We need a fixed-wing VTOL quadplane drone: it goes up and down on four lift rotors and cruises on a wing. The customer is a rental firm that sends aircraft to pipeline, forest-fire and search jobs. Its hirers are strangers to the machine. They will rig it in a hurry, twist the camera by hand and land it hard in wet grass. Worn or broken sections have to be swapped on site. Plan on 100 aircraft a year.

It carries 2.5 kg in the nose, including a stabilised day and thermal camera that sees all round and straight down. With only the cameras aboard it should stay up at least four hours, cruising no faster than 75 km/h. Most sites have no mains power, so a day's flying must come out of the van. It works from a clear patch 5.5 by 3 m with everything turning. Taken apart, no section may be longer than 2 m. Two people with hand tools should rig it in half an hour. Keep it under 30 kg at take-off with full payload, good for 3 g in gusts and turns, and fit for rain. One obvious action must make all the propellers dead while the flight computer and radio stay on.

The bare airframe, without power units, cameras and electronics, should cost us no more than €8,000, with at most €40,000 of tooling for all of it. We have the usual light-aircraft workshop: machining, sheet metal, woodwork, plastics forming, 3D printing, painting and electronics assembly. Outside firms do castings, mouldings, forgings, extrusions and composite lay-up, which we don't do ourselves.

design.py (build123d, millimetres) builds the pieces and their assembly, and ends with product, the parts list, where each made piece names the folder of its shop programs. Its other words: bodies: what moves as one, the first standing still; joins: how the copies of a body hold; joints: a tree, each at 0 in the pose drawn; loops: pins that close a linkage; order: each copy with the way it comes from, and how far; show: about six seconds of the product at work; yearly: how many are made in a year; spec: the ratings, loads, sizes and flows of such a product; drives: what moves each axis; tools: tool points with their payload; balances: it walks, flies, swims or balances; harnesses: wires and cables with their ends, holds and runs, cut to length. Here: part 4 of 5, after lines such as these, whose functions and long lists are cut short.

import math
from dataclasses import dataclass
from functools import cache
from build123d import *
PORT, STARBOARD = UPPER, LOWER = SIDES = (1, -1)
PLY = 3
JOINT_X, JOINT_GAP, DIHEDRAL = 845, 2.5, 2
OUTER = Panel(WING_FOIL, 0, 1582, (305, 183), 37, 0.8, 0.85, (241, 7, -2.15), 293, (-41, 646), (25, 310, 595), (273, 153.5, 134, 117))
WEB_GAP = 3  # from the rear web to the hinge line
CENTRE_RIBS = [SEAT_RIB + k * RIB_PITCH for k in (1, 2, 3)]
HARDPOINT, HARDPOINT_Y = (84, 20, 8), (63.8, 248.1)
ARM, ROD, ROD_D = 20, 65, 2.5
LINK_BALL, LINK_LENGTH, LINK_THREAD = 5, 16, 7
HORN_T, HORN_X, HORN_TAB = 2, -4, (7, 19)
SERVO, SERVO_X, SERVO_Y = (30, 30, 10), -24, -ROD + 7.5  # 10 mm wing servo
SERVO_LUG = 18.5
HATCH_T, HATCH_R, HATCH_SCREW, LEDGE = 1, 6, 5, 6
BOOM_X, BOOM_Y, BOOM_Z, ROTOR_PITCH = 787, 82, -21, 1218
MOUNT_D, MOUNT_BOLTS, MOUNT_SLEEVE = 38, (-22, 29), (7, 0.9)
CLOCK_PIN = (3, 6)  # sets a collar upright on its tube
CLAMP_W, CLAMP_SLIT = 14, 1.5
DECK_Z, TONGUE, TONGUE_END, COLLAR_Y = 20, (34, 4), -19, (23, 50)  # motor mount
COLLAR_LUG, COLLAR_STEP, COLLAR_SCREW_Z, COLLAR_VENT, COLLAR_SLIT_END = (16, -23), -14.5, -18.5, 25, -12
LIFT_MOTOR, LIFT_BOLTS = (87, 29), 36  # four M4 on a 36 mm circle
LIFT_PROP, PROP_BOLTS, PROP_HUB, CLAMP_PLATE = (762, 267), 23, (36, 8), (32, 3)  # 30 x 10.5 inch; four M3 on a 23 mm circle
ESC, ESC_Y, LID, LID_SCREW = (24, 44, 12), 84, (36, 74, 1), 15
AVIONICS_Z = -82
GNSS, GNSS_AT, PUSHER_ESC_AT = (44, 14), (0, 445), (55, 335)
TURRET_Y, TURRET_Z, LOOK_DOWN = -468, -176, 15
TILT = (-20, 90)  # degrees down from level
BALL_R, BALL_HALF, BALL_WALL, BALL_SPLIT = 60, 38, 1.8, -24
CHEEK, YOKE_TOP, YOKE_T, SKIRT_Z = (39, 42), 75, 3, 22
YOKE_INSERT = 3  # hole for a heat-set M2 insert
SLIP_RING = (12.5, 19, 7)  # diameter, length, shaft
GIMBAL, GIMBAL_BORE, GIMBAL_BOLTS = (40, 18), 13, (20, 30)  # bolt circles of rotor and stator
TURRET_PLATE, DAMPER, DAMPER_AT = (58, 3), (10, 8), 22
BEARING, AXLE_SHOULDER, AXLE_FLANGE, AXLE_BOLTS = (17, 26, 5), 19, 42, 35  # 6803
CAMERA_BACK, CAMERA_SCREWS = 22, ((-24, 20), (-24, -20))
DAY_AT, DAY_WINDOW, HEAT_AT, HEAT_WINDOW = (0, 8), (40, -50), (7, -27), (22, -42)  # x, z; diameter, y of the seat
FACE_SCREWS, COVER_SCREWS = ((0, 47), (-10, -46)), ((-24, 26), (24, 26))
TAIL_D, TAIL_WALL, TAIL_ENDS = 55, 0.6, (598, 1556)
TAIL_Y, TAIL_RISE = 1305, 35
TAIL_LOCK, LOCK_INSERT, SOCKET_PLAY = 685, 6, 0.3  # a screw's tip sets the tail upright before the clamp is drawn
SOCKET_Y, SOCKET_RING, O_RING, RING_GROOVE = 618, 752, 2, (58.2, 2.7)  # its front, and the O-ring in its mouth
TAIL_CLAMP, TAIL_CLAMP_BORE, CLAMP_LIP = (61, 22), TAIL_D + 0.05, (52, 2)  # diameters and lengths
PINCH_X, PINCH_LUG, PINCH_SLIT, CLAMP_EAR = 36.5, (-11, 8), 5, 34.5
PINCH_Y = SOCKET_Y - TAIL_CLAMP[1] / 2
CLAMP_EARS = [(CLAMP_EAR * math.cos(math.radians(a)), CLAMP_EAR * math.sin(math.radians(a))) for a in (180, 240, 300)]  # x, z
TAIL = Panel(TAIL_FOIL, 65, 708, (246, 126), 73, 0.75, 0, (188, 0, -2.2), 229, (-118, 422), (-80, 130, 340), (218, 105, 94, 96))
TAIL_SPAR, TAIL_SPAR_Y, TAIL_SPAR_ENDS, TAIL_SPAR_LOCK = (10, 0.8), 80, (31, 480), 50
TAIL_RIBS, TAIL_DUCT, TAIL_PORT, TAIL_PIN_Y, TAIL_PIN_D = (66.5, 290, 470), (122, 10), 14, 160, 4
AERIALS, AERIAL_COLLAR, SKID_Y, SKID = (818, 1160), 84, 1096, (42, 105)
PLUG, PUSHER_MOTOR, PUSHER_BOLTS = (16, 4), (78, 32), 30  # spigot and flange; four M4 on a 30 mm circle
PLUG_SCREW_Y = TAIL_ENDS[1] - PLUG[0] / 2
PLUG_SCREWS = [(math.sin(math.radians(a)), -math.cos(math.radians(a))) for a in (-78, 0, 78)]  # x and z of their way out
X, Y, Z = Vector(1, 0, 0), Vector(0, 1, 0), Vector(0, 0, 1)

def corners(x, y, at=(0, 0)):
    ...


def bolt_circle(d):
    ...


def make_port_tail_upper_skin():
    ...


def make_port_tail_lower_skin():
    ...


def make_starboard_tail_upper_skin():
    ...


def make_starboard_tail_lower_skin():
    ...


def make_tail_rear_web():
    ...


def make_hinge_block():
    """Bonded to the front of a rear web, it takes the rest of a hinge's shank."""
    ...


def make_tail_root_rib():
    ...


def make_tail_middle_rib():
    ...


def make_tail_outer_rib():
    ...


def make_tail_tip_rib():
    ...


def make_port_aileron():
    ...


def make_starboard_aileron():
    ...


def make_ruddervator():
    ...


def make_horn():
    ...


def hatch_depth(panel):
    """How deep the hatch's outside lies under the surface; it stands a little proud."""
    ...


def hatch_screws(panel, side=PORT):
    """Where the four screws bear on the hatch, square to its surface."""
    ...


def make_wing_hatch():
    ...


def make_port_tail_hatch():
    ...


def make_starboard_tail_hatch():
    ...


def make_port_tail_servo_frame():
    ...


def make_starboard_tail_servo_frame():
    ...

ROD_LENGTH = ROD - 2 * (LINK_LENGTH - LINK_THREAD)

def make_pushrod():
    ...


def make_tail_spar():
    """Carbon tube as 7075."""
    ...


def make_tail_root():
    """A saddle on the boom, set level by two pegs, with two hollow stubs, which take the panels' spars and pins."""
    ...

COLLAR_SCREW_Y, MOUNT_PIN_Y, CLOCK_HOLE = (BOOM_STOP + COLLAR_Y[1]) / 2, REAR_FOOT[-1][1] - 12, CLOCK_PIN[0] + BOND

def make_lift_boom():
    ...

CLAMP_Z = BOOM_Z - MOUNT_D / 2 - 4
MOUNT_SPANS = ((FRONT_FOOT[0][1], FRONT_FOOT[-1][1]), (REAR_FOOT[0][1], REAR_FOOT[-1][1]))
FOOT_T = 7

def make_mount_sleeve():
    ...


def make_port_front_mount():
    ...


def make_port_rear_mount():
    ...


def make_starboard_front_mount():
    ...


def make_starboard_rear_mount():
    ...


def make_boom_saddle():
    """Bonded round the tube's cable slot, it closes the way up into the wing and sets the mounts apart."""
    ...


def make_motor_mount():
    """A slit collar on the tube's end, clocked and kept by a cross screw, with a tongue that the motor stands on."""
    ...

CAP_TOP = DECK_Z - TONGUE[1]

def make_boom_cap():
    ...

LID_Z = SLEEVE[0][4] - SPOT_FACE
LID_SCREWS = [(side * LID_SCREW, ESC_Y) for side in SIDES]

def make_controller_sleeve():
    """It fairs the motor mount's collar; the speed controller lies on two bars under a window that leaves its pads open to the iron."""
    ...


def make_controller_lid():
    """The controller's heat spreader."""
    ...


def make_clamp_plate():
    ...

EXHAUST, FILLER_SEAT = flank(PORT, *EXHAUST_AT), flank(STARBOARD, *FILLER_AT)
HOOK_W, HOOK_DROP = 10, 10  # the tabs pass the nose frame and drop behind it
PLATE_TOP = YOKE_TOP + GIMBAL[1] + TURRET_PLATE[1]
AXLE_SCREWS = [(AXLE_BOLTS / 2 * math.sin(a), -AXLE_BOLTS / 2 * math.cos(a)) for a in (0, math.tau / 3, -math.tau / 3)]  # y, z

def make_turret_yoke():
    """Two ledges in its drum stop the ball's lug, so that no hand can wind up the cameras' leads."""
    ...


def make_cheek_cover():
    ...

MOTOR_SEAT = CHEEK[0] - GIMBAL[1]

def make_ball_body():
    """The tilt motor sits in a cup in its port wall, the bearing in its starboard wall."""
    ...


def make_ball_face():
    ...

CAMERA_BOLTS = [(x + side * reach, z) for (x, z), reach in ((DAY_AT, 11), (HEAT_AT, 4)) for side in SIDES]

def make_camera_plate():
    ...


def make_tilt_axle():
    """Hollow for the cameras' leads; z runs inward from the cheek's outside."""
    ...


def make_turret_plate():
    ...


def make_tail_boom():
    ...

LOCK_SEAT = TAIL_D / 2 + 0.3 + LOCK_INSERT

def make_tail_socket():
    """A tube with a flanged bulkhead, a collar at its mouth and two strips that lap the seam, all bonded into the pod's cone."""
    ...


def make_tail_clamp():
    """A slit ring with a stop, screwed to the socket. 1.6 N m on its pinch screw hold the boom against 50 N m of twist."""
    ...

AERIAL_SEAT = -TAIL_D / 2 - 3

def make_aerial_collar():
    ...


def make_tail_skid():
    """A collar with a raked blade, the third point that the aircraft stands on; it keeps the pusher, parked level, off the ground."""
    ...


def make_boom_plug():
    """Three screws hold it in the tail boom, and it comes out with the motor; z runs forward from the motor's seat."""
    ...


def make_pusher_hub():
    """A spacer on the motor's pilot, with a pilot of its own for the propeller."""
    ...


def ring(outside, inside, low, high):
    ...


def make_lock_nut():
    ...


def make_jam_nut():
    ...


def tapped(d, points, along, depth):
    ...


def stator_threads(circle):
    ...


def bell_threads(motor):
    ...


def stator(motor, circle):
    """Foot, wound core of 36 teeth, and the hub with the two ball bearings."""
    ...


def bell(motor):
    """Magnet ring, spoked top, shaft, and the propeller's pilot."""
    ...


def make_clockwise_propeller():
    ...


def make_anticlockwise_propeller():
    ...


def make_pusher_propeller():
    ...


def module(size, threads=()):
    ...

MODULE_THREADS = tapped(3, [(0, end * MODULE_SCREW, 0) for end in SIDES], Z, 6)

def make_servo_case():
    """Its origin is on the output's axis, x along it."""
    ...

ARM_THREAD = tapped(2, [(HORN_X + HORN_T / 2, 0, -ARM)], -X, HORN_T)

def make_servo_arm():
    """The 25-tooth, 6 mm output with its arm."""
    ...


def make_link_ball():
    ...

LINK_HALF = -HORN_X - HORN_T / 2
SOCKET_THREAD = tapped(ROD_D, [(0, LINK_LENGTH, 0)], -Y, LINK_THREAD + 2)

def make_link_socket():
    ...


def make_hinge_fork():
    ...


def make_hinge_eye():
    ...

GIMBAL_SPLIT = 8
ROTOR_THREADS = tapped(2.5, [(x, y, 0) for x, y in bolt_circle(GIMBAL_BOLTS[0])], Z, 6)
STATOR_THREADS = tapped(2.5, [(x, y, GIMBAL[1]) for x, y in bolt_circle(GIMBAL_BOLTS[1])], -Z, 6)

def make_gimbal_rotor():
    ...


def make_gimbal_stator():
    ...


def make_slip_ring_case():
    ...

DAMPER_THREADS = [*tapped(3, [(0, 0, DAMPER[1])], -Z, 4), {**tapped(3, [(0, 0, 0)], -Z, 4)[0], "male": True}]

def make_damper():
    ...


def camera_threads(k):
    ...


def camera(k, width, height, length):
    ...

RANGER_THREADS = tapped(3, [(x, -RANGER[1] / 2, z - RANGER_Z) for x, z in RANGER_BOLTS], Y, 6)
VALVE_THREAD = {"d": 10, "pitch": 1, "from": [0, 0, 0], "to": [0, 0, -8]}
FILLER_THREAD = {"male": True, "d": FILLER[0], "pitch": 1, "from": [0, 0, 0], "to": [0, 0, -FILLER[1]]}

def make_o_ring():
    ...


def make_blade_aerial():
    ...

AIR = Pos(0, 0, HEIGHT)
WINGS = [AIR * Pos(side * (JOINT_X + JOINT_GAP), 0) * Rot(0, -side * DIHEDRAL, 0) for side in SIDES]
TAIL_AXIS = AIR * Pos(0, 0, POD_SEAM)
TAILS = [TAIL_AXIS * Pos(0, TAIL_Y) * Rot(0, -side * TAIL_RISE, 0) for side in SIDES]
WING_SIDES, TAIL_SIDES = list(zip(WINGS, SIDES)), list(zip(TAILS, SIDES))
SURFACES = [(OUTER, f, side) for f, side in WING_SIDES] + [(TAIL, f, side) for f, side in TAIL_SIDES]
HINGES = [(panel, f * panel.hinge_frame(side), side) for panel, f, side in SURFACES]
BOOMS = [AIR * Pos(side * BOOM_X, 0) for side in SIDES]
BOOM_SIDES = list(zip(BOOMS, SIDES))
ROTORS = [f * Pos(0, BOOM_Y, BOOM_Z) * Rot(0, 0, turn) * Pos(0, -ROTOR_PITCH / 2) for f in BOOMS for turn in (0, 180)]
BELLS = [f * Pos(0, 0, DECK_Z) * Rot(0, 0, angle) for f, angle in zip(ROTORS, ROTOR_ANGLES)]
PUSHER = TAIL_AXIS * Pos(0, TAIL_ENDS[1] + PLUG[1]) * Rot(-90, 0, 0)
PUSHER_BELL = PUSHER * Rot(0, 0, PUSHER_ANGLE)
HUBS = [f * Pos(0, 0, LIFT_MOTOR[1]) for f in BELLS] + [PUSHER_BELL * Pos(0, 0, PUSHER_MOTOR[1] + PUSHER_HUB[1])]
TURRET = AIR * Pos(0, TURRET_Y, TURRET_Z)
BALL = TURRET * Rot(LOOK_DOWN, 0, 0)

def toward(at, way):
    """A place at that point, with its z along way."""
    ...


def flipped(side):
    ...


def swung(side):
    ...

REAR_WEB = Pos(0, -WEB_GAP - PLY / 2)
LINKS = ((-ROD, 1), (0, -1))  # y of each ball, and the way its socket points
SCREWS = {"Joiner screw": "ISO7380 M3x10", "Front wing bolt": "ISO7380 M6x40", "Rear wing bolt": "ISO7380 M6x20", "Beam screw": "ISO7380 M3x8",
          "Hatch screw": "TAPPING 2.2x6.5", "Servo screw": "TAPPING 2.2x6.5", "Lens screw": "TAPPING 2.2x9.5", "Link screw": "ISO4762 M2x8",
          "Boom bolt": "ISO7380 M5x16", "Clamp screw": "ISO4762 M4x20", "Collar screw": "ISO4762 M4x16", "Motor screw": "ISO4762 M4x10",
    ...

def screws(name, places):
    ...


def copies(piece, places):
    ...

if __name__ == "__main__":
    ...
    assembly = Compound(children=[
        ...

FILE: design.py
        *copies(make_wing_hatch(), [WINGS[0], WINGS[1] * Pos(0, 0, 2 * hatch_depth(OUTER) + HATCH_T) * flipped(STARBOARD)]),  # Wing hatch
        HINGES[0][1] * make_port_aileron(),  # Port aileron-1
        HINGES[1][1] * make_starboard_aileron(),  # Starboard aileron-1

        *copies(make_hinge_block(), [h * Pos(side * x, -WEB_GAP - PLY) for panel, h, side in HINGES for x in panel.knuckles]),  # Hinge block
        *copies(make_hinge_fork(), [h * Pos(side * x, 0) for panel, h, side in HINGES for x in panel.knuckles]),  # Hinge fork
        *copies(make_hinge_eye(), [h * Pos(side * x, 0) for panel, h, side in HINGES for x in panel.knuckles]),  # Hinge eye
        *copies(make_horn(), [h * Pos(side * HORN_X, 0) for _, h, side in HINGES]),  # Horn
        *copies(make_servo_case(), [h * Pos(0, -ROD) * flipped(side) for _, h, side in HINGES]),  # Servo case
        *copies(make_servo_arm(), [h * Pos(0, -ROD) * swung(side) for _, h, side in HINGES]),  # Servo arm
        *screws("Servo screw", [h * toward((side * SERVO_X, SERVO_Y + end * SERVO_LUG, -1), -Z) for _, h, side in HINGES for end in SIDES]),  # Servo screw
        *screws("Hatch screw", [f * s.location for panel, f, side in SURFACES for s in hatch_screws(panel, side)]),  # Hatch screw
        *copies(make_pushrod(), [h * Pos(0, -ROD / 2, -ARM) for _, h, side in HINGES]),  # Pushrod
        *copies(make_jam_nut(), [h * toward((0, LINK_LENGTH - ROD, -ARM), Y) for _, h, side in HINGES]),  # Jam nut
        *copies(make_link_socket(), [h * Pos(0, y, -ARM) * swung(way) for _, h, side in HINGES for y, way in LINKS]),  # Link socket
        *copies(make_link_ball(), [h * toward((0, y, -ARM), X) for _, h, side in HINGES for y, way in LINKS]),  # Link ball
        *screws("Link screw", [h * toward((side * LINK_HALF, y, -ARM), X * side) for _, h, side in HINGES for y, way in LINKS]),  # Link screw

        *copies(make_lift_boom(), [f * Pos(0, BOOM_Y, BOOM_Z) for f in BOOMS]),  # Lift boom
        *copies(make_boom_saddle(), BOOMS),  # Boom saddle
        BOOMS[0] * make_port_front_mount(),  # Port front mount-1
        BOOMS[0] * make_port_rear_mount(),  # Port rear mount-1
        BOOMS[1] * make_starboard_front_mount(),  # Starboard front mount-1
        BOOMS[1] * make_starboard_rear_mount(),  # Starboard rear mount-1
        *screws("Clamp screw", [f * toward((side * CLAMP_W / 2, sum(ys) / 2, CLAMP_Z), X * side) for f, side in BOOM_SIDES for ys in MOUNT_SPANS]),  # Clamp screw
        *copies(make_lock_nut(), [f * toward((-side * CLAMP_W / 2, sum(ys) / 2, CLAMP_Z), -X * side) for f, side in BOOM_SIDES for ys in MOUNT_SPANS]),  # Lock nut
        *copies(make_mount_sleeve(), [f * Pos(side * x, y, -FOOT_T) for f, side in BOOM_SIDES for y in HARDPOINT_Y for x in MOUNT_BOLTS]),  # Mount sleeve
        *screws("Boom bolt", [f * toward((side * x, y, -FOOT_T), -Z) for f, side in BOOM_SIDES for y in HARDPOINT_Y for x in MOUNT_BOLTS]),  # Boom bolt
        *copies(ring(CLOCK_PIN[0], 0, 0, CLOCK_PIN[1]), [f * toward((-side * MOUNT_D / 2, MOUNT_PIN_Y, BOOM_Z), X * side) for f, side in BOOM_SIDES]),  # Clocking pin
        *copies(ring(CLOCK_PIN[0], 0, 0, CLOCK_PIN[1]), [TAIL_AXIS * toward((0, SKID_Y, TAIL_D / 2 + 2.4), -Z)]),  # Clocking pin
        *copies(make_controller_sleeve(), ROTORS),  # Controller sleeve
        *copies(make_controller_lid(), [f * Pos(0, ESC_Y, LID_Z) for f in ROTORS]),  # Controller lid
        *screws("Lid screw", [f * Pos(*p, LID_Z + LID[2]) for f in ROTORS for p in LID_SCREWS]),  # Lid screw
        *copies(module(ESC), [*(f * Pos(0, ESC_Y, LID_Z - ESC[2]) for f in ROTORS), AIR * Pos(*PUSHER_ESC_AT, AVIONICS_Z)]),  # Speed controller
        *copies(make_motor_mount(), ROTORS),  # Motor mount
        *screws("Collar screw", [f * toward((COLLAR_LUG[0] / 2, COLLAR_SCREW_Y, COLLAR_SCREW_Z), X) for f in ROTORS]),  # Collar screw
        *screws("Cross screw", [f * toward((TONGUE[0] / 2, COLLAR_SCREW_Y, 0), X) for f in ROTORS]),  # Cross screw
        *copies(make_boom_cap(), ROTORS),  # Boom cap
        *screws("Cap screw", [f * toward((0, 0, CAP_TOP - 2.5), -Z) for f in ROTORS]),  # Cap screw
        *copies(stator(LIFT_MOTOR, LIFT_BOLTS), [f * Pos(0, 0, DECK_Z) for f in ROTORS]),  # Lift motor stator
        *copies(bell(LIFT_MOTOR), BELLS),  # Lift motor bell
        *screws("Motor screw", [f * toward((*p, CAP_TOP), -Z) for f in ROTORS for p in bolt_circle(LIFT_BOLTS)]),  # Motor screw
        *copies(make_clockwise_propeller(), [HUBS[0], HUBS[3]]),  # Clockwise propeller
        *copies(make_anticlockwise_propeller(), HUBS[1:3]),  # Anticlockwise propeller
        *copies(make_clamp_plate(), [f * Pos(0, 0, PROP_HUB[1]) for f in HUBS]),  # Clamp plate
        *screws("Propeller screw", [f * Pos(*p, PROP_HUB[1] + CLAMP_PLATE[1]) for f in HUBS[:4] for p in bolt_circle(PROP_BOLTS)]),  # Propeller screw

        TAIL_AXIS * make_tail_socket(),  # Tail socket-1
        *copies(ring(5, 4, -LOCK_INSERT, 0), [TAIL_AXIS * Pos(0, TAIL_LOCK, LOCK_SEAT), *(TAIL_AXIS * toward((x, SOCKET_Y, z), -Y) for x, z in CLAMP_EARS)]),  # Socket insert
        *screws("Tail lock screw", [TAIL_AXIS * Pos(0, TAIL_LOCK, LOCK_SEAT)]),  # Tail lock screw
        TAIL_AXIS * toward((0, SOCKET_RING, 0), Y) * make_o_ring(),  # Socket O-ring-1
        TAIL_AXIS * Pos(0, SOCKET_Y) * make_tail_clamp(),  # Tail clamp-1
        *screws("Tail clamp screw", [TAIL_AXIS * toward((x, SOCKET_Y - TAIL_CLAMP[1], z), -Y) for x, z in CLAMP_EARS]),  # Tail clamp screw
        *screws("Pinch screw", [TAIL_AXIS * Pos(PINCH_X, PINCH_Y, PINCH_LUG[1])]),  # Pinch screw
        TAIL_AXIS * Pos(0, TAIL_ENDS[0]) * make_tail_boom(),  # Tail boom-1
        *copies(make_aerial_collar(), [TAIL_AXIS * Pos(0, y) for y in AERIALS]),  # Aerial collar
        *copies(make_blade_aerial(), [TAIL_AXIS * Pos(0, y, AERIAL_SEAT) for y in AERIALS]),  # Blade aerial
        TAIL_AXIS * Pos(0, SKID_Y) * make_tail_skid(),  # Tail skid-1
        TAIL_AXIS * Pos(0, TAIL_Y) * make_tail_root(),  # Tail root-1
        TAILS[0] * make_port_tail_lower_skin(),  # Port tail lower skin-1
        TAILS[0] * make_port_tail_upper_skin(),  # Port tail upper skin-1
        TAILS[1] * make_starboard_tail_lower_skin(),  # Starboard tail lower skin-1
        TAILS[1] * make_starboard_tail_upper_skin(),  # Starboard tail upper skin-1
        *copies(make_tail_spar(), [f * Pos(side * TAIL_SPAR_ENDS[0], TAIL_SPAR_Y) * swung(side) for f, side in TAIL_SIDES]),  # Tail spar
        *screws("Tail spar screw", [f * Pos(side * TAIL_SPAR_LOCK, TAIL_SPAR_Y, 10) for f, side in TAIL_SIDES]),  # Tail spar screw
        *copies(ring(TAIL_PIN_D, 0, 0, 16), [f * toward((side * (TAIL.start + PLY + 1), TAIL_PIN_Y, 0), -X * side) for f, side in TAIL_SIDES]),  # Tail pin
        *copies(make_tail_root_rib(), [f * Pos(side * TAIL_RIBS[0], 0) for f, side in TAIL_SIDES]),  # Tail root rib
        *copies(make_tail_middle_rib(), [f * Pos(side * TAIL_RIBS[1], 0) for f, side in TAIL_SIDES]),  # Tail middle rib
        *copies(make_tail_outer_rib(), [f * Pos(side * TAIL_RIBS[2], 0) for f, side in TAIL_SIDES]),  # Tail outer rib
        *copies(make_tail_tip_rib(), [f * Pos(side * TAIL.end, 0) * flipped(side) for f, side in TAIL_SIDES]),  # Tail tip rib
        *copies(make_tail_rear_web(), [h * REAR_WEB * swung(side) for _, h, side in HINGES[2:]]),  # Tail rear web
        TAILS[0] * make_port_tail_servo_frame(),  # Port tail servo frame-1
        TAILS[1] * make_starboard_tail_servo_frame(),  # Starboard tail servo frame-1
        TAILS[0] * make_port_tail_hatch(),  # Port tail hatch-1
        TAILS[1] * make_starboard_tail_hatch(),  # Starboard tail hatch-1
        *copies(make_ruddervator(), [h * flipped(side) for _, h, side in HINGES[2:]]),  # Ruddervator
        PUSHER * Rot(180, 0, 0) * make_boom_plug(),  # Boom plug-1
        *screws("Plug screw", [TAIL_AXIS * toward((x * TAIL_D / 2, PLUG_SCREW_Y, z * TAIL_D / 2), (x, 0, z)) for x, z in PLUG_SCREWS]),  # Plug screw
        *screws("Pusher motor screw", [PUSHER * toward((*p, 1 - PLUG[1]), -Z) for p in bolt_circle(PUSHER_BOLTS)]),  # Pusher motor screw
        PUSHER * stator(PUSHER_MOTOR, PUSHER_BOLTS),  # Pusher stator-1
        PUSHER_BELL * bell(PUSHER_MOTOR),  # Pusher bell-1
        PUSHER_BELL * Pos(0, 0, PUSHER_MOTOR[1]) * make_pusher_hub(),  # Pusher hub-1
        HUBS[4] * make_pusher_propeller(),  # Pusher propeller-1
        *screws("Pusher hub screw", [HUBS[4] * Pos(*p, PROP_HUB[1] + CLAMP_PLATE[1]) for p in bolt_circle(PROP_BOLTS)]),  # Pusher hub screw

        *copies(make_damper(), [TURRET * Pos(*p, PLATE_TOP) for p in corners(DAMPER_AT, DAMPER_AT)]),  # Damper
        *screws("Damper screw", [TURRET * Pos(*p, PLATE_TOP + DAMPER[1] + 3) for p in corners(DAMPER_AT, DAMPER_AT)]),  # Damper screw
        TURRET * Pos(0, 0, YOKE_TOP + GIMBAL[1]) * make_turret_plate(),  # Turret plate-1
        TURRET * Pos(0, 0, PLATE_TOP) * make_slip_ring_case(),  # Slip ring case-1
        TURRET * ring(SLIP_RING[2], 0, YOKE_TOP - YOKE_T, PLATE_TOP - 4.05),  # Slip ring rotor-1
        *copies(make_gimbal_stator(), [TURRET * Pos(0, 0, YOKE_TOP), TURRET * toward((MOTOR_SEAT, 0, 0), X)]),  # Gimbal stator
        *copies(make_gimbal_rotor(), [TURRET * Pos(0, 0, YOKE_TOP), BALL * toward((MOTOR_SEAT, 0, 0), X)]),  # Gimbal rotor
        *screws("Gimbal screw", [TURRET * Pos(*p, PLATE_TOP) for p in bolt_circle(GIMBAL_BOLTS[1])]),  # Gimbal screw
        *screws("Gimbal screw", [TURRET * toward((*p, YOKE_TOP - YOKE_T), -Z) for p in bolt_circle(GIMBAL_BOLTS[0])]),  # Gimbal screw
        *screws("Gimbal screw", [TURRET * toward((CHEEK[1], *p), X) for p in bolt_circle(GIMBAL_BOLTS[1])]),  # Gimbal screw
        *screws("Gimbal screw", [BALL * toward((MOTOR_SEAT - YOKE_T, *p), -X) for p in bolt_circle(GIMBAL_BOLTS[0])]),  # Gimbal screw
        TURRET * make_turret_yoke(),  # Turret yoke-1
        *copies(ring(YOKE_INSERT, 2, -3, 0), [TURRET * toward((CHEEK[1], *p), X) for p in COVER_SCREWS]),  # Yoke insert
        *copies(ring(YOKE_INSERT, 2, -3, 0), [TURRET * toward((-CHEEK[1], *p), -X) for p in (*COVER_SCREWS, *AXLE_SCREWS)]),  # Yoke insert
        *copies(make_cheek_cover(), [TURRET * swung(side) for side in SIDES]),  # Cheek cover
        *screws("Cover screw", [TURRET * toward((side * (CHEEK[1] + 3), *p), X * side) for side in SIDES for p in COVER_SCREWS]),  # Cover screw
        TURRET * toward((-CHEEK[1], 0, 0), X) * make_tilt_axle(),  # Tilt axle-1
        *screws("Axle screw", [TURRET * toward((-CHEEK[1] - 2, *p), -X) for p in AXLE_SCREWS]),  # Axle screw
        TURRET * toward((-BALL_HALF, 0, 0), X) * ring(19.9, BEARING[0], 0, BEARING[2]),  # Bearing inner ring-1
        BALL * toward((-BALL_HALF, 0, 0), X) * ring(BEARING[1], 20.3, 0, BEARING[2]),  # Bearing outer ring-1
        BALL * make_ball_body(),  # Ball body-1
        BALL * make_ball_face(),  # Ball face-1
        *screws("Face screw", [BALL * toward((x, BALL_SPLIT - 1.5, z), -Y) for x, z in FACE_SCREWS]),  # Face screw
        BALL * Pos(0, CAMERA_BACK) * make_camera_plate(),  # Camera plate-1
        *screws("Camera plate screw", [BALL * toward((x, CAMERA_BACK, z), -Y) for x, z in CAMERA_SCREWS]),  # Camera plate screw
        *screws("Camera screw", [BALL * toward((x, CAMERA_BACK + 2, z), Y) for x, z in CAMERA_BOLTS]),  # Camera screw
        BALL * camera(0, 30, 42, 58),  # Day camera-1
        BALL * camera(1, 21, 21, 36),  # Thermal camera-1
        BALL * toward((DAY_AT[0], DAY_WINDOW[1], DAY_AT[1]), -Y) * ring(DAY_WINDOW[0], 0, 0, 2),  # Day window-1
        BALL * toward((HEAT_AT[0], HEAT_WINDOW[1], HEAT_AT[1]), -Y) * ring(HEAT_WINDOW[0], 0, 0, 2),  # Thermal window-1
    ])


# ---------------------------------------------------------------- pieces, bodies, joins and order

GREY, PALE, WHITE, BLACK = "#77787a paint", "#7f8894 paint", "#aeb4bb paint", "#17181b plastic"
AL_7075, AL_6061, AL_5052, STAINLESS = "aluminium 7075-T6", "aluminium 6061-T6", "aluminium 5052-H32", "stainless steel 304"
DARK_METAL = "#1c1d20 anodised"
HANDS = ("Port", "Starboard")


def both(*names):
    return [f"{hand} {name}" for name in names for hand in HANDS]


MADE = [("PC", GREY, ["Pod tub", "Pod deck", "Front deck", "Centre upper skin", "Centre lower skin", "Wing hatch", "Bay hatch", "Rear hatch",
                      *both("upper skin", "lower skin", "tail upper skin", "tail lower skin")]),
        ("PA12", GREY, ["Wing fairing", "Tail root", "Tail tip rib", *both("root rib", "tip rib", "tail hatch", "scoop")]),
        ("PC", PALE, ["Nose chin", "Nose crown"]),
        ("PC", "clear", both("seam strip")),
        ("PA12", PALE, ["Turret well", "Probe pod", "Probe tail", "Blister tail", "Boom cap", *both("blister")]),
        ("PA12", WHITE, ["Turret yoke", "Cheek cover", "Ball body", "Ball face"]),
        ("PA12", BLACK, ["Turret bracket", "Nose ring", "Cell cradle", "Tank cradle", "Rangefinder bracket", "Front bolt block", "End stop", "Boom saddle",
                         "Skin boss", "Controller sleeve", "Tail socket", "Tail skid",
                         *both("servo frame", "tail servo frame", "front mount", "rear mount", "air duct")]),
        ("PA12", "#a8380f plastic", ["Aerial collar"]),
        ("plywood", "plywood", ["Centre spar web", "Centre rear web", "Centre rib", "Outer spar web", "Outer rear web",
                                "Hinge block", "Tail root rib", "Tail middle rib", "Tail outer rib", "Tail rear web"]),
        ("foam", "#e8e4d6 plastic", ["Centre core", "Short core", *both("inner nose core", "nose core", "main core")]),
        ("spruce", GREY, ["Ruddervator", *both("aileron")]),
        ("phenolic laminate", BLACK, ["Nose frame", "Front wing frame", "Rear wing frame", "Cone frame", "Battery shelf", "Battery cheek", "Battery stop"]),
        ("silicone", "black rubber", ["Bay gasket", "Rear gasket"]),
        ("rubber NBR", "black rubber", ["Tank gasket"]),
        ("rubber", "black rubber", ["Arming seal"]),
        ("cork", "cork", ["Cell pad", "Cell stop"]),
        (AL_7075, "aluminium", ["Centre lower cap", "Centre upper cap", "Outer cap", "Joiner", *both("joint rib", "seat rib"), "Torque tube", "Tail spar",
                                "Rear bolt block", "Mount sleeve"]),
        (AL_7075, "#141517 paint", ["Lift boom", "Horn"]),
        ("alloy steel 42CrMo4", "#141517 paint", ["Landing bow"]),
        (AL_7075, GREY, ["Tail boom"]),
        (AL_6061, "aluminium", ["Seam rail", "Wing beam", "Hardpoint", "Front bolt sleeve", "Rear bolt sleeve", "Tilt axle", "Tail clamp"]),
        (AL_6061, DARK_METAL, ["Motor mount", "Clamp plate", "Boom plug", "Pusher hub"]),
        (AL_5052, "aluminium", ["Bay rim", "Rear rim", "Power tray", "Avionics tray", "Tank roof", "Tank lid"]),
        (AL_5052, DARK_METAL, ["Controller lid", "Turret plate", "Camera plate"]),
        (STAINLESS, "stainless steel", ["Exhaust pipe"]),
        (STAINLESS, "blackened steel", ["Pushrod"]),
        ("FR4", "green plastic", ["Power board", "Autopilot board", "Light board"])]


def bought(name, grams, finish=BLACK, threads=(), **more):
    return {"bought": name, "grams": grams, "finish": finish, **({"threads": list(threads)} if threads else {}), **more}


LIFT_UNIT, PUSHER_UNIT = "brushless outrunner motor 87 x 29, 100 rpm/V, 48 V 1500 W", "brushless outrunner motor 78 x 32, 100 rpm/V, with index sensor, 48 V 1500 W"
SERVO_UNIT, GIMBAL_UNIT = "10 mm wing servo, steel gears, 7.4 V 1.1 N m", "hollow-shaft gimbal motor with encoder and CAN driver, 12 V 6 W"
HINGE_UNIT, LINK_UNIT, SLIP_UNIT = "nylon pin hinge, 3 mm shanks", "ball link rod end M2.5, ball for M2", "capsule slip ring 12.5 mm, two 2 A ways and three screened pairs"

pieces = {
    **{name: {"folder": name.lower().replace(" ", "_"), "material": material, "finish": finish} for material, finish, names in MADE for name in names},
    **{f"{hand} light lens": {"folder": "light_lens", "material": "resin", "finish": f"{tint} plastic"} for hand, tint in zip(HANDS, ("#2c1212", "#122418"))},
    **{name: {"bought": size, "finish": "blackened steel"} for name, size in SCREWS.items()},
    "Lock nut": {"bought": "ISO10511 M4"}, "Standoff": {"bought": "STANDOFF M3x8"}, "Ring insert": {"bought": "INSERT M4x8"}, "Socket insert": {"bought": "INSERT M4x6"},
    "Clinch nut": {"bought": "CLINCH M3"}, "Jam nut": {"bought": "ISO4032 M2.5", "finish": "blackened steel"},
    "Yoke insert": {"bought": "INSERT M2x3"}, "Wing dowel": {"bought": "ISO2338 8x20"}, "Shear pin": {"bought": "ISO2338 6x16"}, "Tail pin": {"bought": "ISO2338 4x16"},
    "Hub pin": {"bought": "ISO2338 5x32"}, "Clocking pin": {"bought": "ISO2338 3x6"}, "Socket O-ring": {"bought": "ORING 55x2"}, "Filler nut": {"bought": "ISO4035 M12x1"},
    "Bearing inner ring": {"bought": "BEARING 6803"}, "Bearing outer ring": {"bought": "BEARING 6803"},
    "Lift motor stator": bought(LIFT_UNIT, 170, DARK_METAL, stator_threads(LIFT_BOLTS)),
    "Lift motor bell": bought(LIFT_UNIT, 105, DARK_METAL, bell_threads(LIFT_MOTOR)),
    "Pusher stator": bought(PUSHER_UNIT, 205, DARK_METAL, stator_threads(PUSHER_BOLTS)),
    "Pusher bell": bought(PUSHER_UNIT, 120, DARK_METAL, bell_threads(PUSHER_MOTOR)),
    "Clockwise propeller": bought("carbon propeller 30 x 10.5 inch CW", 97),
    "Anticlockwise propeller": bought("carbon propeller 30 x 10.5 inch CCW", 97),
    "Pusher propeller": bought("carbon pusher propeller 25 x 19 inch", 62),
    "Speed controller": bought("brushless speed controller with parking input, 12S 50 V 40 A", 32),
    "Servo case": bought(SERVO_UNIT, 27, "#8c1c24 paint"),
    "Servo arm": bought(SERVO_UNIT, 2, DARK_METAL, ARM_THREAD),
    "Hinge fork": bought(HINGE_UNIT, 0.3, material="PA6"), "Hinge eye": bought(HINGE_UNIT, 0.2, material="PA6"),
    "Link ball": bought(LINK_UNIT, 0.5, "brass"), "Link socket": bought(LINK_UNIT, 0.4, BLACK, SOCKET_THREAD),
    "Gimbal stator": bought(GIMBAL_UNIT, 38, DARK_METAL, STATOR_THREADS), "Gimbal rotor": bought(GIMBAL_UNIT, 27, DARK_METAL, ROTOR_THREADS),
    "Slip ring case": bought(SLIP_UNIT, 8), "Slip ring rotor": bought(SLIP_UNIT, 3),
    "Damper": bought("bobbin vibration mount 10 x 8, M3 male and female", 2.5, BLACK, DAMPER_THREADS),
    "Gel mount": bought("soft silicone gel bobbin mount 10 x 8, M3 male and female", 2, BLACK, DAMPER_THREADS),
    "Day camera": bought("10 x zoom camera block with inertial sensor, 12 V 3 W", 85, BLACK, camera_threads(0)),
    "Thermal camera": bought("thermal camera core 640 x 512 with lens, 12 V 1 W", 38, BLACK, camera_threads(1)),
    "Day window": bought("coated optical glass window 40 x 2", 6, "#0c1018 plastic", material="glass"),
    "Thermal window": bought("germanium window 22 x 2", 4, "#0c1018 plastic", material="glass"),
    "Battery": bought("lithium-ion pack 12S4P 21700, 44.4 V 18 Ah, with protection board, thermistor and two outputs, each with a 60 A fuse", 3500, "#27457a plastic"),
    "Fuel cell": bought("insulated propane solid oxide fuel cell module with cooling blower, charger and thermal switch in the gas valve's supply, 48 V 350 W", 2600, "aluminium"),
    "Propane tank": bought("composite propane tank 1.3 l, filled", 1150, "#c9c4b0 paint", [{"male": False, **VALVE_THREAD}]),
    "Fuel valve": bought("normally closed solenoid valve with regulator, fill port and relief valve, 12 V 2 W", 60, "brass", [{"male": True, **VALVE_THREAD}]),
    "Filler": bought("propane bulkhead fill valve M12 x 1, self-closing, with dust cap", 18, GREY, [FILLER_THREAD]),
    "Gas sensor": bought("flameproof propane sensor module, 5 V 0.1 W", 6),
    "Exhaust grommet": bought("high-temperature silicone grommet 20 x 30, grey", 4, "#77787a plastic", material="silicone"),
    "Firewall grommet": bought("FKM grommet 4 x 8", 0.5, "black rubber", material="rubber FKM"),
    **{f"{unit} strap": bought("hook-and-loop strap 20 mm", 8, "#b02018 plastic", material="fabric") for unit in ("Battery", "Cell", "Tank")},
    "Arming socket": bought("XT90-S anti-spark socket, upright", 8, "yellow plastic"), "Arming plug": bought("twin XT90 shorting plug with grip", 32, "#b02018 plastic"),
    "Video processor": bought("video processor and gimbal controller, 12 V 5 W", 55, DARK_METAL, MODULE_THREADS),
    "Radio": bought("2 x 2 data radio module, 12 V 8 W", 70, "aluminium"),
    "Satellite receiver": bought("satellite receiver with patch aerial and compass, 5 V 0.5 W", 32),
    "Rangefinder": bought("laser rangefinder 100 m, 5 V 1 W", 40, BLACK, RANGER_THREADS),
    "Airspeed sensor": bought("air data module, differential and absolute pressure sensors, 5 V 0.05 W", 6),
    "Pitot tube": bought("pitot-static tube 205 mm", 22, DARK_METAL),
    "Blade aerial": bought("blade aerial 2.3 GHz", 18),
}
pieces["Pushrod"]["threads"] = [{**tapped(ROD_D, [(0, end * ROD_LENGTH / 2, 0)], -Y * end, LINK_THREAD + 3)[0], "male": True} for end in SIDES]


def of(name, k=0, count=1):
    """The copies of a piece in the k-th of several like units, which have count each."""
    return [f"{name}-{k * count + i + 1}" for i in range(count)]


def one(name, k=0):
    return f"{name}-{k + 1}"


def point(frame, *at):
    return [round(v, 3) for v in (frame * Pos(*at)).position]


def way(frame, direction):
    return [round(v, 6) for v in (frame * Pos(direction)).position - frame.position]


def put(names, source=None, travel=40):
    step = {"put": [names] if isinstance(names, str) else names}
    return {**step, "from": list(source), "travel": travel} if source is not None else step


def fitted(name, steps, source, travel):
    """A group that is built aside, and then put in."""
    return [{"group": name, "steps": steps}, put(f"@{name}", source, travel)]


def joined(how, first, *others):
    return [[other, first, how] for other in others]


def hinge(name, on, frame, at, axis, limits=None):
    return {"name": name, "type": "hinge", "on": on, "moves": name, "at": point(frame, *at), "axis": way(frame, axis), **({"range": limits} if limits else {})}


ROTOR_NAMES = [f"{hand.lower()} {end} rotor" for hand in HANDS for end in ("front", "rear")]
PROPELLERS = ["Clockwise propeller-1", "Anticlockwise propeller-1", "Anticlockwise propeller-2", "Clockwise propeller-2"]
SURFACE_NAMES = [name.lower() for name in both("aileron", "ruddervator")]
FLAPS = ["Port aileron-1", "Starboard aileron-1", *of("Ruddervator", 0, 2)]
WEBS = [*of("Outer rear web", 0, 2), *of("Tail rear web", 0, 2)]
HATCHES = [*of("Wing hatch", 0, 2), *map(one, both("tail hatch"))]
SERVO_FRAMES = [one(name) for name in both("servo frame", "tail servo frame")]
LOWER_SKINS, UPPER_SKINS = ([one(name) for name in both(f"{face} skin", f"tail {face} skin")] for face in ("lower", "upper"))
THROWS = (20, 20, 25, 25)

bodies = {"airframe": []}
joints, loops, drives, joins = [], [], [], []

for k, name in enumerate(ROTOR_NAMES):
    bodies[name] = [one("Lift motor bell", k), PROPELLERS[k], one("Clamp plate", k), *of("Propeller screw", k, 4)]
    joints.append(hinge(name, "airframe", BELLS[k], (0, 0, 12), Z if k in (1, 2) else -Z))
    drives.append({"joint": name, "by": [one("Lift motor stator", k), one("Lift motor bell", k)], "rated": 2, "peak": 3.6, "speed": 23000})

bodies["pusher"] = ["Pusher bell-1", "Pusher hub-1", "Pusher propeller-1", "Clamp plate-5", *of("Pusher hub screw", 0, 4)]
joints.append(hinge("pusher", "airframe", PUSHER, (0, 0, 12), -Z))
drives.append({"joint": "pusher", "by": ["Pusher stator-1", "Pusher bell-1"], "rated": 1.9, "peak": 3.6, "speed": 23000})  # 20 and 38 A

for k, (name, (panel, frame, side)) in enumerate(zip(SURFACE_NAMES, HINGES)):
    servo, rod, throw = f"{name} servo", f"{name} rod", [-THROWS[k], THROWS[k]]
    bodies[servo] = [one("Servo arm", k), one("Link ball", 2 * k), one("Link screw", 2 * k)]
    bodies[rod] = [one("Pushrod", k), one("Jam nut", k), *of("Link socket", k, 2)]
    bodies[name] = [FLAPS[k], one("Horn", k), *of("Hinge eye", k, 3), one("Link ball", 2 * k + 1), one("Link screw", 2 * k + 1)]
    joints += [hinge(servo, "airframe", frame, (side * (SERVO_X + 12), -ROD, 0), X, throw), hinge(rod, servo, frame, (0, -ROD, -ARM), X, throw),
               hinge(name, "airframe", frame, (side * panel.knuckles[1], 0, 0), X, throw)]
    loops.append({"between": [rod, name], "at": point(frame, 0, 0, -ARM), "axis": way(frame, X)})
    drives.append({"joint": servo, "by": [one("Servo case", k), one("Servo arm", k)], "rated": 0.8, "peak": 1.1, "speed": 400})
    joins += [*joined("glue", WEBS[k], *of("Hinge fork", k, 3)), *joined("glue", FLAPS[k], one("Horn", k), *of("Hinge eye", k, 3)),
              *joined("glue", LOWER_SKINS[k], SERVO_FRAMES[k], WEBS[k], UPPER_SKINS[k]), *joined("glue", WEBS[k], UPPER_SKINS[k], *of("Hinge block", k, 3)),
              *([fork, piece, "glue"] for fork, piece in zip(of("Hinge fork", k, 3), of("Hinge block", k, 3)))]

bodies["turret pan"] = ["Turret yoke-1", "Gimbal rotor-1", "Slip ring rotor-1", "Gimbal stator-2", *of("Gimbal screw", 1, 4), *of("Gimbal screw", 2, 4),
                        *of("Cheek cover", 0, 2), *of("Cover screw", 0, 4), "Tilt axle-1", *of("Axle screw", 0, 3), "Bearing inner ring-1",
                        *of("Yoke insert", 0, 7)]
bodies["turret tilt"] = ["Ball body-1", "Ball face-1", "Gimbal rotor-2", *of("Gimbal screw", 3, 4), "Bearing outer ring-1", *of("Face screw", 0, 2),
                         "Camera plate-1", *of("Camera plate screw", 0, 2), *of("Camera screw", 0, 4), "Day camera-1", "Thermal camera-1",
                         "Day window-1", "Thermal window-1"]
joints += [hinge("turret pan", "airframe", TURRET, (0, 0, YOKE_TOP + GIMBAL_SPLIT), Z),
           hinge("turret tilt", "turret pan", TURRET, (0, 0, 0), X, [angle - LOOK_DOWN for angle in TILT])]
drives += [{"joint": name, "by": [one("Gimbal stator", k), one("Gimbal rotor", k)], "rated": 0.08, "peak": 0.16, "speed": 120}
           for k, name in enumerate(("turret pan", "turret tilt"))]

POD_FRAMES = ["Nose frame-1", "Front wing frame-1", "Rear wing frame-1", "Cone frame-1"]
SEAT_RIBS, JOINT_RIBS, AIR_DUCTS, SEAM_STRIPS, INNER_NOSE_CORES = ([one(name) for name in both(kind)]
                                                                   for kind in ("seat rib", "joint rib", "air duct", "seam strip", "inner nose core"))

TUBE_RIBS, CENTRE_CORES = [*SEAT_RIBS, *of("Centre rib", 0, 6), *JOINT_RIBS], [*of("Centre core", 0, 6), *of("Short core", 0, 3), *INNER_NOSE_CORES]
CENTRE_INSIDE = [*TUBE_RIBS, *CENTRE_CORES, *of("Centre rear web", 0, 2), "Front bolt block-1"]
CRADLES, TRAY_NUTS, ROOF_NUTS = [*of("Cell cradle", 0, 2), *of("Tank cradle", 0, 2)], of("Clinch nut", 2, 6), of("Clinch nut", 3, 6)
joins += [*joined("glue", "Pod tub-1", *POD_FRAMES, *of("Seam rail", 0, 2), *SEAM_STRIPS, "Nose ring-1", "Tail socket-1"), ["Nose ring-1", "Nose frame-1", "glue"],
          *joined("glue", "Pod tub-1", *CRADLES, *AIR_DUCTS, "Avionics tray-1", "Gas sensor-1", "Filler-1"), *joined("glue", "Nose frame-1", *of("Cell stop", 0, 2)),
          *joined("glue", "Front wing frame-1", *AIR_DUCTS, *of("End stop", 0, 2), *of("Firewall grommet", 0, 2)),
          *joined("glue", "Tank roof-1", *of("Seam rail", 0, 2), *POD_FRAMES[1:3]), *joined("press", "Tank roof-1", *ROOF_NUTS),
          ["Tail clamp-1", "Tail boom-1", "clamp"],
          *joined("glue", "Pod deck-1", "Pod tub-1", *POD_FRAMES[2:], *of("Seam rail", 0, 2), *SEAM_STRIPS, "Tail socket-1", "Wing beam-2", "Rear rim-1"),
          *joined("glue", "Front deck-1", "Bay rim-1", "Arming seal-1"),
          ["Wing beam-1", "Front wing frame-1", "glue"], ["Wing beam-2", "Rear wing frame-1", "glue"],
          *joined("press", "Nose ring-1", *of("Ring insert", 0, 8)), *joined("press", "Tail socket-1", *of("Socket insert", 0, 4)),
          *joined("press", "Turret yoke-1", *of("Yoke insert", 0, 7)),
          *joined("glue", "Pod tub-1", "Port scoop-1", "Starboard scoop-1"),
          *(j for cheek in of("Battery cheek", 0, 2) for j in joined("glue", cheek, "Nose frame-1", "Battery shelf-1", "Battery stop-1")),
          *(j for k in (0, 1) for j in (*joined("tie", one("Battery strap", k), "Battery-1", "Battery shelf-1"),
                                        *joined("tie", one("Cell strap", k), "Fuel cell-1", one("Cell cradle", k)),
                                        *joined("tie", one("Tank strap", k), "Propane tank-1", one("Tank cradle", k)),
                                        [one("Cell pad", k), one("Cell cradle", k), "glue"])),
          *joined("glue", "Exhaust pipe-1", "Fuel cell-1", "Exhaust grommet-1"),  # high-temperature silicone, cut when the cell is changed
          *joined("press", "Power tray-1", *of("Standoff", 0, 4)), *joined("press", "Avionics tray-1", *TRAY_NUTS),
          *(j for socket in of("Arming socket", 0, 2) for j in ([socket, "Power board-1", "solder"], ["Arming plug-1", socket, "press"])),
          *joined("glue", "Avionics tray-1", *POD_FRAMES[2:], "Satellite receiver-1", "Speed controller-5"),
          *joined("glue", "Centre lower skin-1", *CENTRE_INSIDE, "Centre lower cap-1", "Rear bolt block-1", *of("Hardpoint", 0, 4), "Probe pod-1",
                  *of("Skin boss", 0, 8)),
          *joined("glue", "Centre upper skin-1", *CENTRE_INSIDE, "Centre upper cap-1", "Centre lower skin-1", "Wing fairing-1"),
          *(j for web in of("Centre spar web", 0, 2) for j in joined("glue", web, "Centre lower cap-1", "Centre upper cap-1")),
          *joined("glue", "Centre spar web-1", *TUBE_RIBS), *joined("glue", "Centre spar web-2", "Front bolt block-1", "Hardpoint-1", "Hardpoint-3", *INNER_NOSE_CORES),
          *joined("glue", "Torque tube-1", *TUBE_RIBS, *of("Hub pin", 0, 4)),
          *joined("glue", "Front bolt block-1", *of("Wing dowel", 0, 2), "Front bolt sleeve-1"), ["Rear bolt sleeve-1", "Rear bolt block-1", "glue"],
          *joined("glue", "Probe pod-1", "Pitot tube-1", "Airspeed sensor-1"),
          *joined("glue", "Tail boom-1", *of("Aerial collar", 0, 2), "Tail skid-1", "Tail root-1"), ["Clocking pin-3", "Tail skid-1", "glue"],
          *joined("glue", "Nose chin-1", "Nose crown-1", "Turret well-1"), ["Turret bracket-1", "Nose crown-1", "glue"],
          ["Slip ring case-1", "Turret plate-1", "glue"], ["Slip ring rotor-1", "Turret yoke-1", "glue"],
          ["Bearing inner ring-1", "Tilt axle-1", "press"], ["Bearing outer ring-1", "Ball body-1", "glue"],
          *joined("glue", "Ball face-1", "Day window-1", "Thermal window-1")]


RIMS = ["Bay rim-1", "Rear rim-1"]


def outer_cores(k):
    return [one(f"{HANDS[k]} {part} core") for part in ("main", "nose")]


def tail_ribs(k):
    return [one(f"Tail {place} rib", k) for place in ("root", "middle", "outer")]


for k, hand in enumerate(HANDS):
    root, tip = one(f"{hand} root rib"), one(f"{hand} tip rib")
    for skins, cap in zip((LOWER_SKINS, UPPER_SKINS), of("Outer cap", k, 2)):
        joins += [*joined("glue", skins[k], *outer_cores(k), root, tip, cap), *joined("glue", cap, *of("Outer spar web", k, 2)),
                  *joined("glue", skins[k + 2], *tail_ribs(k), one("Tail tip rib", k))]
    joins += [*joined("glue", one("Joiner", k), *of("Outer spar web", k, 2)),
              *([core, web, "glue"] for core, web in zip(outer_cores(k), of("Outer spar web", k, 2))), [outer_cores(k)[0], WEBS[k], "glue"],
              *joined("glue", WEBS[k + 2], *tail_ribs(k)[1:]),
              *joined("glue", root, *of("Shear pin", k, 2)), [one("Light board", k), tip, "glue"],
              *joined("glue", JOINT_RIBS[k], *of("Hardpoint", k, 2), one("Hub pin", 2 * k + 1)), [one("Hub pin", 2 * k), SEAT_RIBS[k], "glue"],
              *joined("glue", one("Centre rear web", k), *of("Centre rib", k, 3), *of("Centre core", k, 3), one("Hardpoint", 2 * k + 1)),
              *joined("glue", one(f"{hand} front mount"), *of("Mount sleeve", 2 * k, 2)),
              *joined("glue", one(f"{hand} rear mount"), *of("Mount sleeve", 2 * k + 1, 2), one("Clocking pin", k)),
              *joined("press", RIMS[k], *of("Clinch nut", k, 4)), *joined("press", one("Seam rail", k), *of("Clinch nut", 4 + k, 2)),
              *joined("glue", one("Tail spar", k), *tail_ribs(k)), [one("Tail pin", k), one("Tail root rib", k), "glue"],
              [one("Blade aerial", k), one("Aerial collar", k), "glue"], [one("Blister tail", k), one(f"{hand} blister"), "glue"],
              *joined("glue", one("Lift boom", k), one("Boom saddle", k), *of("Controller sleeve", k, 2)),
              *joined("clamp", one("Lift boom", k), one(f"{hand} front mount"), one(f"{hand} rear mount"), *of("Motor mount", k, 2)),
              *([*pair, "glue"] for pair in zip(of("Speed controller", k, 2), of("Controller sleeve", k, 2)))]


def rim_steps(k):
    return fitted(f"bay rim {k + 1}", [put(RIMS[k]), put(of("Clinch nut", k, 4), -Z)], -Z, 60)


def rail_steps(k):
    return fitted(f"rail {k + 1}", [put(one("Seam rail", k)), put(of("Clinch nut", 4 + k, 2), -Z)], X * SIDES[k], 40)


def servo_steps(k):
    down = way(HINGES[k][1], -Z)
    return [put([one("Servo case", k), one("Servo arm", k)], down), put(of("Servo screw", k, 2), down)]


def surface_steps(k):
    """Closes the panel, hangs its control surface and links it to the servo."""
    panel, frame, side = HINGES[k]
    up, down, aft, out = (way(frame, v) for v in (Z, -Z, Y, X * side))
    rod = [put(one("Pushrod", k)), put(one("Jam nut", k), way(frame, -Y), 20),
           *(put([one("Link socket", 2 * k + i), one("Link ball", 2 * k + i)], way(frame, -Y * end), 20) for i, (_, end) in enumerate(LINKS))]
    return [put(of("Hinge block", k, 3), up), put(UPPER_SKINS[k], up, 60), put(HATCHES[k], down),
            *(put(name, way(SURFACES[k][1], seat.z_dir), 20) for name, seat in zip(of("Hatch screw", k, 4), hatch_screws(panel, side))),
            put(of("Hinge fork", k, 3) + of("Hinge eye", k, 3), aft, 80),
            *fitted(SURFACE_NAMES[k], [put(FLAPS[k]), put(one("Horn", k), down)], aft, 80),
            *fitted(f"{SURFACE_NAMES[k]} rod", rod, down, 30), put(of("Link screw", k, 2), out, 20)]


def outer_wing_steps(k):
    hand, side, frame = HANDS[k], SIDES[k], WINGS[k]
    up, out = way(frame, Z), way(frame, X * side)
    return [put(LOWER_SKINS[k]), put(one("Outer cap", 2 * k), up), put([*of("Outer spar web", k, 2), WEBS[k]], up), put(one("Joiner", k), up, 60),
            put(one("Outer cap", 2 * k + 1), up), put(SERVO_FRAMES[k], up, 60), put(one(f"{hand} root rib"), -X * side, 220),
            put(of("Shear pin", k, 2), -X * side), put(one(f"{hand} tip rib"), out), put(one("Light board", k), out), *servo_steps(k),
            put(one(f"{hand} light lens"), out), put(of("Lens screw", k, 2), out), put(outer_cores(k), up, 60), *surface_steps(k)]


def tail_panel_steps(k):
    side, frame, (root, middle, outer) = SIDES[k], TAILS[k], tail_ribs(k)
    up, out, inward = (way(frame, v) for v in (Z, X * side, -X * side))
    skeleton = [put(one("Tail spar", k)), put(SERVO_FRAMES[k + 2], inward, 260), put(root, inward, 60), put(middle, out, 220), put(outer, out)]
    return [put(LOWER_SKINS[k + 2]), *fitted(f"{HANDS[k].lower()} tail skeleton", skeleton, up, 40), put(WEBS[k + 2], up),
            put(one("Tail pin", k), inward), put(one("Tail tip rib", k), out), *servo_steps(k + 2), *surface_steps(k + 2)]


def boom_steps(k):
    hand, side = HANDS[k], SIDES[k]
    steps = [put(one("Lift boom", k)), put(one("Boom saddle", k), Y, 620), put(one(f"{hand} front mount"), -Y, 600), put(one(f"{hand} rear mount"), Y, 460),
             put(one("Clocking pin", k), -X * side), put(of("Mount sleeve", k, 4), Z), put(of("Clamp screw", k, 2), X * side), put(of("Lock nut", k, 2), -X * side)]
    for i in (2 * k, 2 * k + 1):
        out = way(ROTORS[i], -Y)
        steps += [put(one("Controller sleeve", i), out, 140), put(one("Motor mount", i), out), put([one("Cross screw", i), one("Collar screw", i)], way(ROTORS[i], X), 50),
                  put([one("Lift motor stator", i), one("Lift motor bell", i)], Z), put(of("Motor screw", i, 4), -Z),
                  put(one("Speed controller", i), Z, 30), put(one("Boom cap", i), -Z, 60), put(one("Cap screw", i), -Z, 60)]
    return [*steps, put(of("Controller lid", k, 2), Z), put(of("Lid screw", k, 4), Z)]


def rib_steps(k):
    """Threads one side's ribs on the torque tube, pins the hubs and screws on the bars."""
    out = X * SIDES[k]
    return [put(SEAT_RIBS[k], out, JOINT_X), *(put(name, out, JOINT_X + 10 - x) for name, x in zip(of("Centre rib", k, 3), CENTRE_RIBS)), put(JOINT_RIBS[k], out),
            put(of("Hub pin", k, 2), Z), put(of("Hardpoint", k, 2), Z), put(of("Joint rib screw", k, 4), out)]


RIB_STEPS = [put("Torque tube-1"), *rib_steps(0), *rib_steps(1), put("Rear bolt block-1", Z), *(put(of("Seat rib screw", k, 2), X * side) for k, side in enumerate(SIDES))]
CENTRE_WING_STEPS = [
    put("Centre lower skin-1"), put(["Centre lower cap-1", *of("Centre rear web", 0, 2)], Z), put(of("Centre spar web", 0, 2), Z), put("Centre upper cap-1", Z),
    *fitted("ribs", RIB_STEPS, Z, 60), put(["Front bolt block-1", *of("Skin boss", 0, 8)], Z, 60),
    put([*of("Wing dowel", 0, 2), "Rear bolt sleeve-1"], -Z), put("Front bolt sleeve-1", Z),
    *fitted("probe", [put("Probe pod-1"), put("Pitot tube-1", -Y, 80), put("Airspeed sensor-1", Z)], -Z, 60),
    put("Probe tail-1", -Z), put(of("Fairing screw", 3, 2), -Z, 50), put(CENTRE_CORES, Z, 60), put("Centre upper skin-1", Z, 60), put("Wing fairing-1", Z - Y, 60)]
TAIL_STEPS = [
    put("Tail boom-1"), put("Aerial collar-2", -Z), put("Tail skid-1", -Y, 550), put("Clocking pin-3", Z), put("Aerial collar-1", -Z), put(of("Blade aerial", 0, 2), -Z),
    put("Tail root-1", Z, 60),
    *fitted("pusher motor", [put("Boom plug-1"), put(["Pusher stator-1", "Pusher bell-1"], Y), put(of("Pusher motor screw", 0, 4), -Y)], Y, 40),
    *(put(one("Plug screw", k), (x, 0, z), 20) for k, (x, z) in enumerate(PLUG_SCREWS)),
    *(step for k, (frame, side) in enumerate(TAIL_SIDES) for step in (
        *fitted(f"{HANDS[k].lower()} tail panel", tail_panel_steps(k), way(frame, X * side), 60), put(one("Tail spar screw", k), way(frame, Z), 20)))]
BALL_AHEAD = way(BALL, -Y)
BALL_STEPS = [
    put("Ball body-1"), put(["Gimbal rotor-2", "Gimbal stator-2"], X), put(of("Gimbal screw", 3, 4), -X, 15),
    *fitted("cameras", [put("Camera plate-1"), put(["Day camera-1", "Thermal camera-1"], BALL_AHEAD), put(of("Camera screw", 0, 4), way(BALL, Y))], BALL_AHEAD, 70),
    put(of("Camera plate screw", 0, 2), BALL_AHEAD, 80),
    *fitted("face", [put("Ball face-1"), put(["Day window-1", "Thermal window-1"], BALL_AHEAD)], BALL_AHEAD, 60), put(of("Face screw", 0, 2), BALL_AHEAD)]
AXLE_STEPS = [put("Tilt axle-1"), put(["Bearing inner ring-1", "Bearing outer ring-1"], X)]  # the flange lies on the anvil, and the ram bears on the inner ring
TURRET_STEPS = [
    put("Turret yoke-1"), put(of("Yoke insert", 0, 2), X), put(of("Yoke insert", 0, 7)[2:], -X),
    put(["Gimbal rotor-1", "Gimbal stator-1"], Z), put(of("Gimbal screw", 1, 4), -Z, 130), put("Turret plate-1", Z),
    put(of("Gimbal screw", 0, 4), Z), put(["Slip ring case-1", "Slip ring rotor-1"], Z), put(of("Damper", 0, 4), Z),
    *fitted("ball", BALL_STEPS, -Z, 130), put(of("Gimbal screw", 2, 4), X), *fitted("tilt axle", AXLE_STEPS, -X, 40), put(of("Axle screw", 0, 3), -X),
    *(step for k, side in enumerate(SIDES) for step in (put(one("Cheek cover", k), X * side), put(of("Cover screw", k, 2), X * side)))]
NOSE_STEPS = [
    put("Nose chin-1"), put("Turret well-1", -Z, 100), *fitted("crown", [put("Nose crown-1"), put("Turret bracket-1", -Z, 90)], Z, 60),
    *fitted("turret", TURRET_STEPS, -Z, 180), put(of("Damper screw", 0, 4), Z, 80)]
AVIONICS_STEPS = [
    put("Avionics tray-1"), put(TRAY_NUTS, -Z), put(of("Gel mount", 0, 4), Z),
    put(["Radio-1", "Satellite receiver-1", "Speed controller-5", "Autopilot board-1"], Z),
    put(of("Radio screw", 0, 2) + of("Autopilot screw", 0, 4), Z), put("Rear wing frame-1", -Y), put("Cone frame-1", Y),
    *(put(strip, X * side) for strip, side in zip(SEAM_STRIPS, SIDES))]
FIREWALL_STEPS = [put("Front wing frame-1"), put([*of("Firewall grommet", 0, 2), "End stop-1", *AIR_DUCTS], Y), put("End stop-2", -Y), *rail_steps(0), *rail_steps(1)]
SOCKET_STEPS = [put("Tail socket-1"), put("Socket insert-1", Z), put(of("Socket insert", 0, 4)[1:], -Y), put("Socket O-ring-1", Y),
                put("Tail clamp-1", -Y), put(of("Tail clamp screw", 0, 3), -Y)]
POWER_STEPS = [
    put("Power tray-1"), put(of("Standoff", 0, 4), -Z), put(["Power board-1", "Video processor-1"], Z), put(of("Module screw", 0, 2), -Z),
    put(of("Board screw", 0, 4) + of("Arming socket", 0, 2), Z)]
SHELF_STEPS = [put("Battery shelf-1"), put("Battery cheek-1", X), put("Battery cheek-2", -X), put("Battery stop-1", Z)]

order = [
    put("Pod tub-1"), put("Port scoop-1", X), put("Starboard scoop-1", -X), put([*CRADLES, "Gas sensor-1"], Z, 150),
    put("Filler-1", FILLER_SEAT.z_dir), put("Filler nut-1", -FILLER_SEAT.z_dir),
    *fitted("rangefinder", [put("Rangefinder bracket-1"), put("Rangefinder-1", Y), put(of("Rangefinder screw", 0, 2), -Y)], Z, 150),
    put(of("Belly screw", 0, 6), -Z), put([*of("Cell pad", 0, 2), "Nose frame-1"], Z, 150), put(of("Cell stop", 0, 2), Y),
    *fitted("nose ring", [put("Nose ring-1"), put(of("Ring insert", 0, 2) + of("Ring insert", 3, 2), Z), put(of("Ring insert", 0, 6)[2:], -Z)], -Y, 40),
    *fitted("rails", FIREWALL_STEPS, Z, 150),
    *fitted("avionics", AVIONICS_STEPS, Z, 200), *fitted("tail socket", SOCKET_STEPS, Z, 80),
    {"group": "shelf", "steps": SHELF_STEPS}, {"put": ["@shelf"], "path": [[0, 0, HOOK_DROP], [0, -60, 0]]},
    put("Fuel cell-1", Z, 180), *fitted("tank", [put("Propane tank-1"), put("Fuel valve-1", -Y)], Z, 180),
    {"put": ["Battery-1"], "path": [[0, 0, 23], [0, -160, 0]]},
    {"put": [name for unit in ("Battery", "Cell", "Tank") for name in of(f"{unit} strap", 0, 2)], "in_place": "wound"},
    put("Exhaust pipe-1", EXHAUST.z_dir, 50), put("Exhaust grommet-1", EXHAUST.z_dir),
    *fitted("roof", [put("Tank roof-1"), put(ROOF_NUTS, -Z)], Z, 70), put("Tank gasket-1", Z, 70), put("Tank lid-1", Z, 70), put(of("Tank lid screw", 0, 6), Z, 70),
    put(of("Wing beam", 0, 2), Z), put(of("Beam screw", 0, 2), -Y), put(of("Beam screw", 1, 2), Y),
    *fitted("power", POWER_STEPS, Z, 70), put(of("Tray screw", 0, 4), Z, 70),
    *fitted("tail", TAIL_STEPS, Y, 190), put(["Tail lock screw-1", "Pinch screw-1"], Z),
    *fitted("deck", [put("Pod deck-1"), *rim_steps(1)], Z, 70),
    put("Landing bow-1", -Z), put(of("Bow screw", 0, 2), -Z),
    *fitted("nose", NOSE_STEPS, -Y, 140), put(of("Nose screw", 0, 2), Z), put(of("Nose screw", 1, 2), -Z),
    *fitted("front deck", [put("Front deck-1"), *rim_steps(0), put("Arming seal-1", -Z, 60)], Z, 70), put(of("Deck screw", 0, 2), Z),
    *fitted("centre wing", CENTRE_WING_STEPS, Z, 80), put(["Front wing bolt-1", "Rear wing bolt-1"], Z, 60),
    *(step for k, hand in enumerate(HANDS) for step in (
        *fitted(f"{hand.lower()} boom", boom_steps(k), -Z, 80), put(of("Boom bolt", k, 4), -Z, 60),
        *fitted(f"{hand.lower()} outer wing", outer_wing_steps(k), X * SIDES[k], 220), put(one("Joiner screw", k), Z),
        *fitted(f"{hand.lower()} blister", [put(one(f"{hand} blister")), put(one("Blister tail", k), Y)], -Z, 40), put(of("Fairing screw", k, 3), -Z))),
    put(["Bay gasket-1", "Rear gasket-1"], Z), put(["Bay hatch-1", "Rear hatch-1"], Z), put(of("Bay screw", 0, 8), Z),
    put(PROPELLERS, Z), put(of("Clamp plate", 0, 4), Z), put(of("Propeller screw", 0, 16), Z),
    put("Pusher hub-1", Y), put("Pusher propeller-1", Y), put("Clamp plate-5", Y), put(of("Pusher hub screw", 0, 4), Y, 50),
    put("Arming plug-1", Z, 50)]


# ---------------------------------------------------------------- wiring
# BAT, 36 to 50 V: battery (18 Ah) by two leads, each with its XT90 and a 60 A fuse in the pack, and fuel cell (7 A, 15 A fuse).
# BUS: from BAT through a shunt and the two loops of the arming plug. Pulling it cuts all five propellers; avionics, servos and turret stay on.
#   On an empty battery each lead and loop carries 36 A in the hover and 74 A for seconds; an XT90 bears 45 and 90.
#   Lift motors: a 40 A controller each, 18 A in the hover and 33 A for seconds, by the wing feeds, wing power and boom harnesses (XT90, 50 A fuse a side).
#   Their phases are soldered to the controllers in place, under the lids.
#   Pusher: a 40 A controller, 15 A in the climb, by the pusher feed (XT60, 30 A fuse) and the pusher phases.
#   By the motor's index sensor it parks the blades level, as they must stand on the ground.
# Each low rail has its own converter and 1.5 A input fuse, so that a short in one leaves the others on:
# +12V, 2 A: radio; video processor, which feeds the pan motor and, through the slip ring, the tilt motor and both cameras; a 1.5 A fuse each.
# +7V4_P and +7V4_S, 5 A each: one side's aileron and ruddervator servo, 2 A behind a 3 A fuse each; the tip lights, 0.5 A fuse, are on the port one.
# +5V, 0.6 A, 1 A fuse: autopilot, satellite receiver, rangefinder and air data module, whose static hose gives the height.
# The fuel cell drives its own valve through its thermal switch, and shuts it when the gas sensor finds a leak.
# Video, Ethernet and CAN run in screened twisted pairs, whose screens are earthed at the video processor or the autopilot.

BUS_VOLTS, HOVER_AMPS, CLIMB_AMPS, SERVO_AMPS = 36, 18, 15, 2
LINK_NETS = ["+5V", "+7V4_P", "+7V4_S", "+12V_RADIO", "AMPS", "GND", "GND", "GND", "GND", "VOLTS"]
LIGHT_NETS, I2C_NETS = ["LIGHT", "GND"], ["+5V", "SCL", "SDA", "GND"]
WING_NETS = [["GND", f"+7V4_AILERON_{hand}", f"AILERON_{hand}", "LIGHT", f"FRONT_{hand}", "GND", f"REAR_{hand}", "GND"] for hand in "PS"]
TAIL_NETS = [["GND", f"+7V4_TAIL_{hand}", f"TAIL_{hand}"] for hand in "PS"]  # the servos' standard order
POWER_OUTLETS = {"J5": -28, "J4": -3, "J6": 20, "J3": 38}  # x along the power board's rear edge
PILOT_SOCKETS = {"J1": ("Micro-Fit", 19, -29, LINK_NETS), "J2": ("Micro-Fit", 11, -42, WING_NETS[0]), "J3": ("Micro-Fit", -11, -42, WING_NETS[1]),
                 "J4": ("Micro-Fit", -10, 41, TAIL_NETS[0] + TAIL_NETS[1]), "J5": ("JST GH", 24, 16, ["PUSHER", "GND"]),
                 "J6": ("JST GH", 11, 42, ["+5V", "GNSS_TX", "GNSS_RX", "SCL", "SDA", "GND"]), "J7": ("JST GH", -11, -31, I2C_NETS),
                 "J8": ("JST GH", 2, -31, I2C_NETS), "J9": ("JST PH", -23, 16, ["+12V_RADIO", "RADIO_TX", "RADIO_RX", "GND"]),
                 "J10": ("JST GH", -24, -31, ["CAN_H", "CAN_L", "GND"]), "J11": ("JST GH", -24, -19, ["VIDEO_TX", "VIDEO_RX", "GND"])}
TURRET_NETS = ["+12V", "GND", "GIMBAL_H", "GIMBAL_L", "DAY_P", "DAY_N", "HEAT_P", "HEAT_N"]
SUPPLIES, PHASES = {outlet: ["GND", f"BUS_{branch}"] for outlet, branch in (("J4", "P"), ("J5", "S"), ("J6", "PUSHER"))}, ["U", "V", "W"]
SERVO_WIRE, SIGNAL, FINE = "AWG22 PTFE", "AWG26 PTFE", "AWG28 PTFE"
harnesses = []


def on_board(board, reference, **more):
    return {"board": board, "ref": reference, **more}
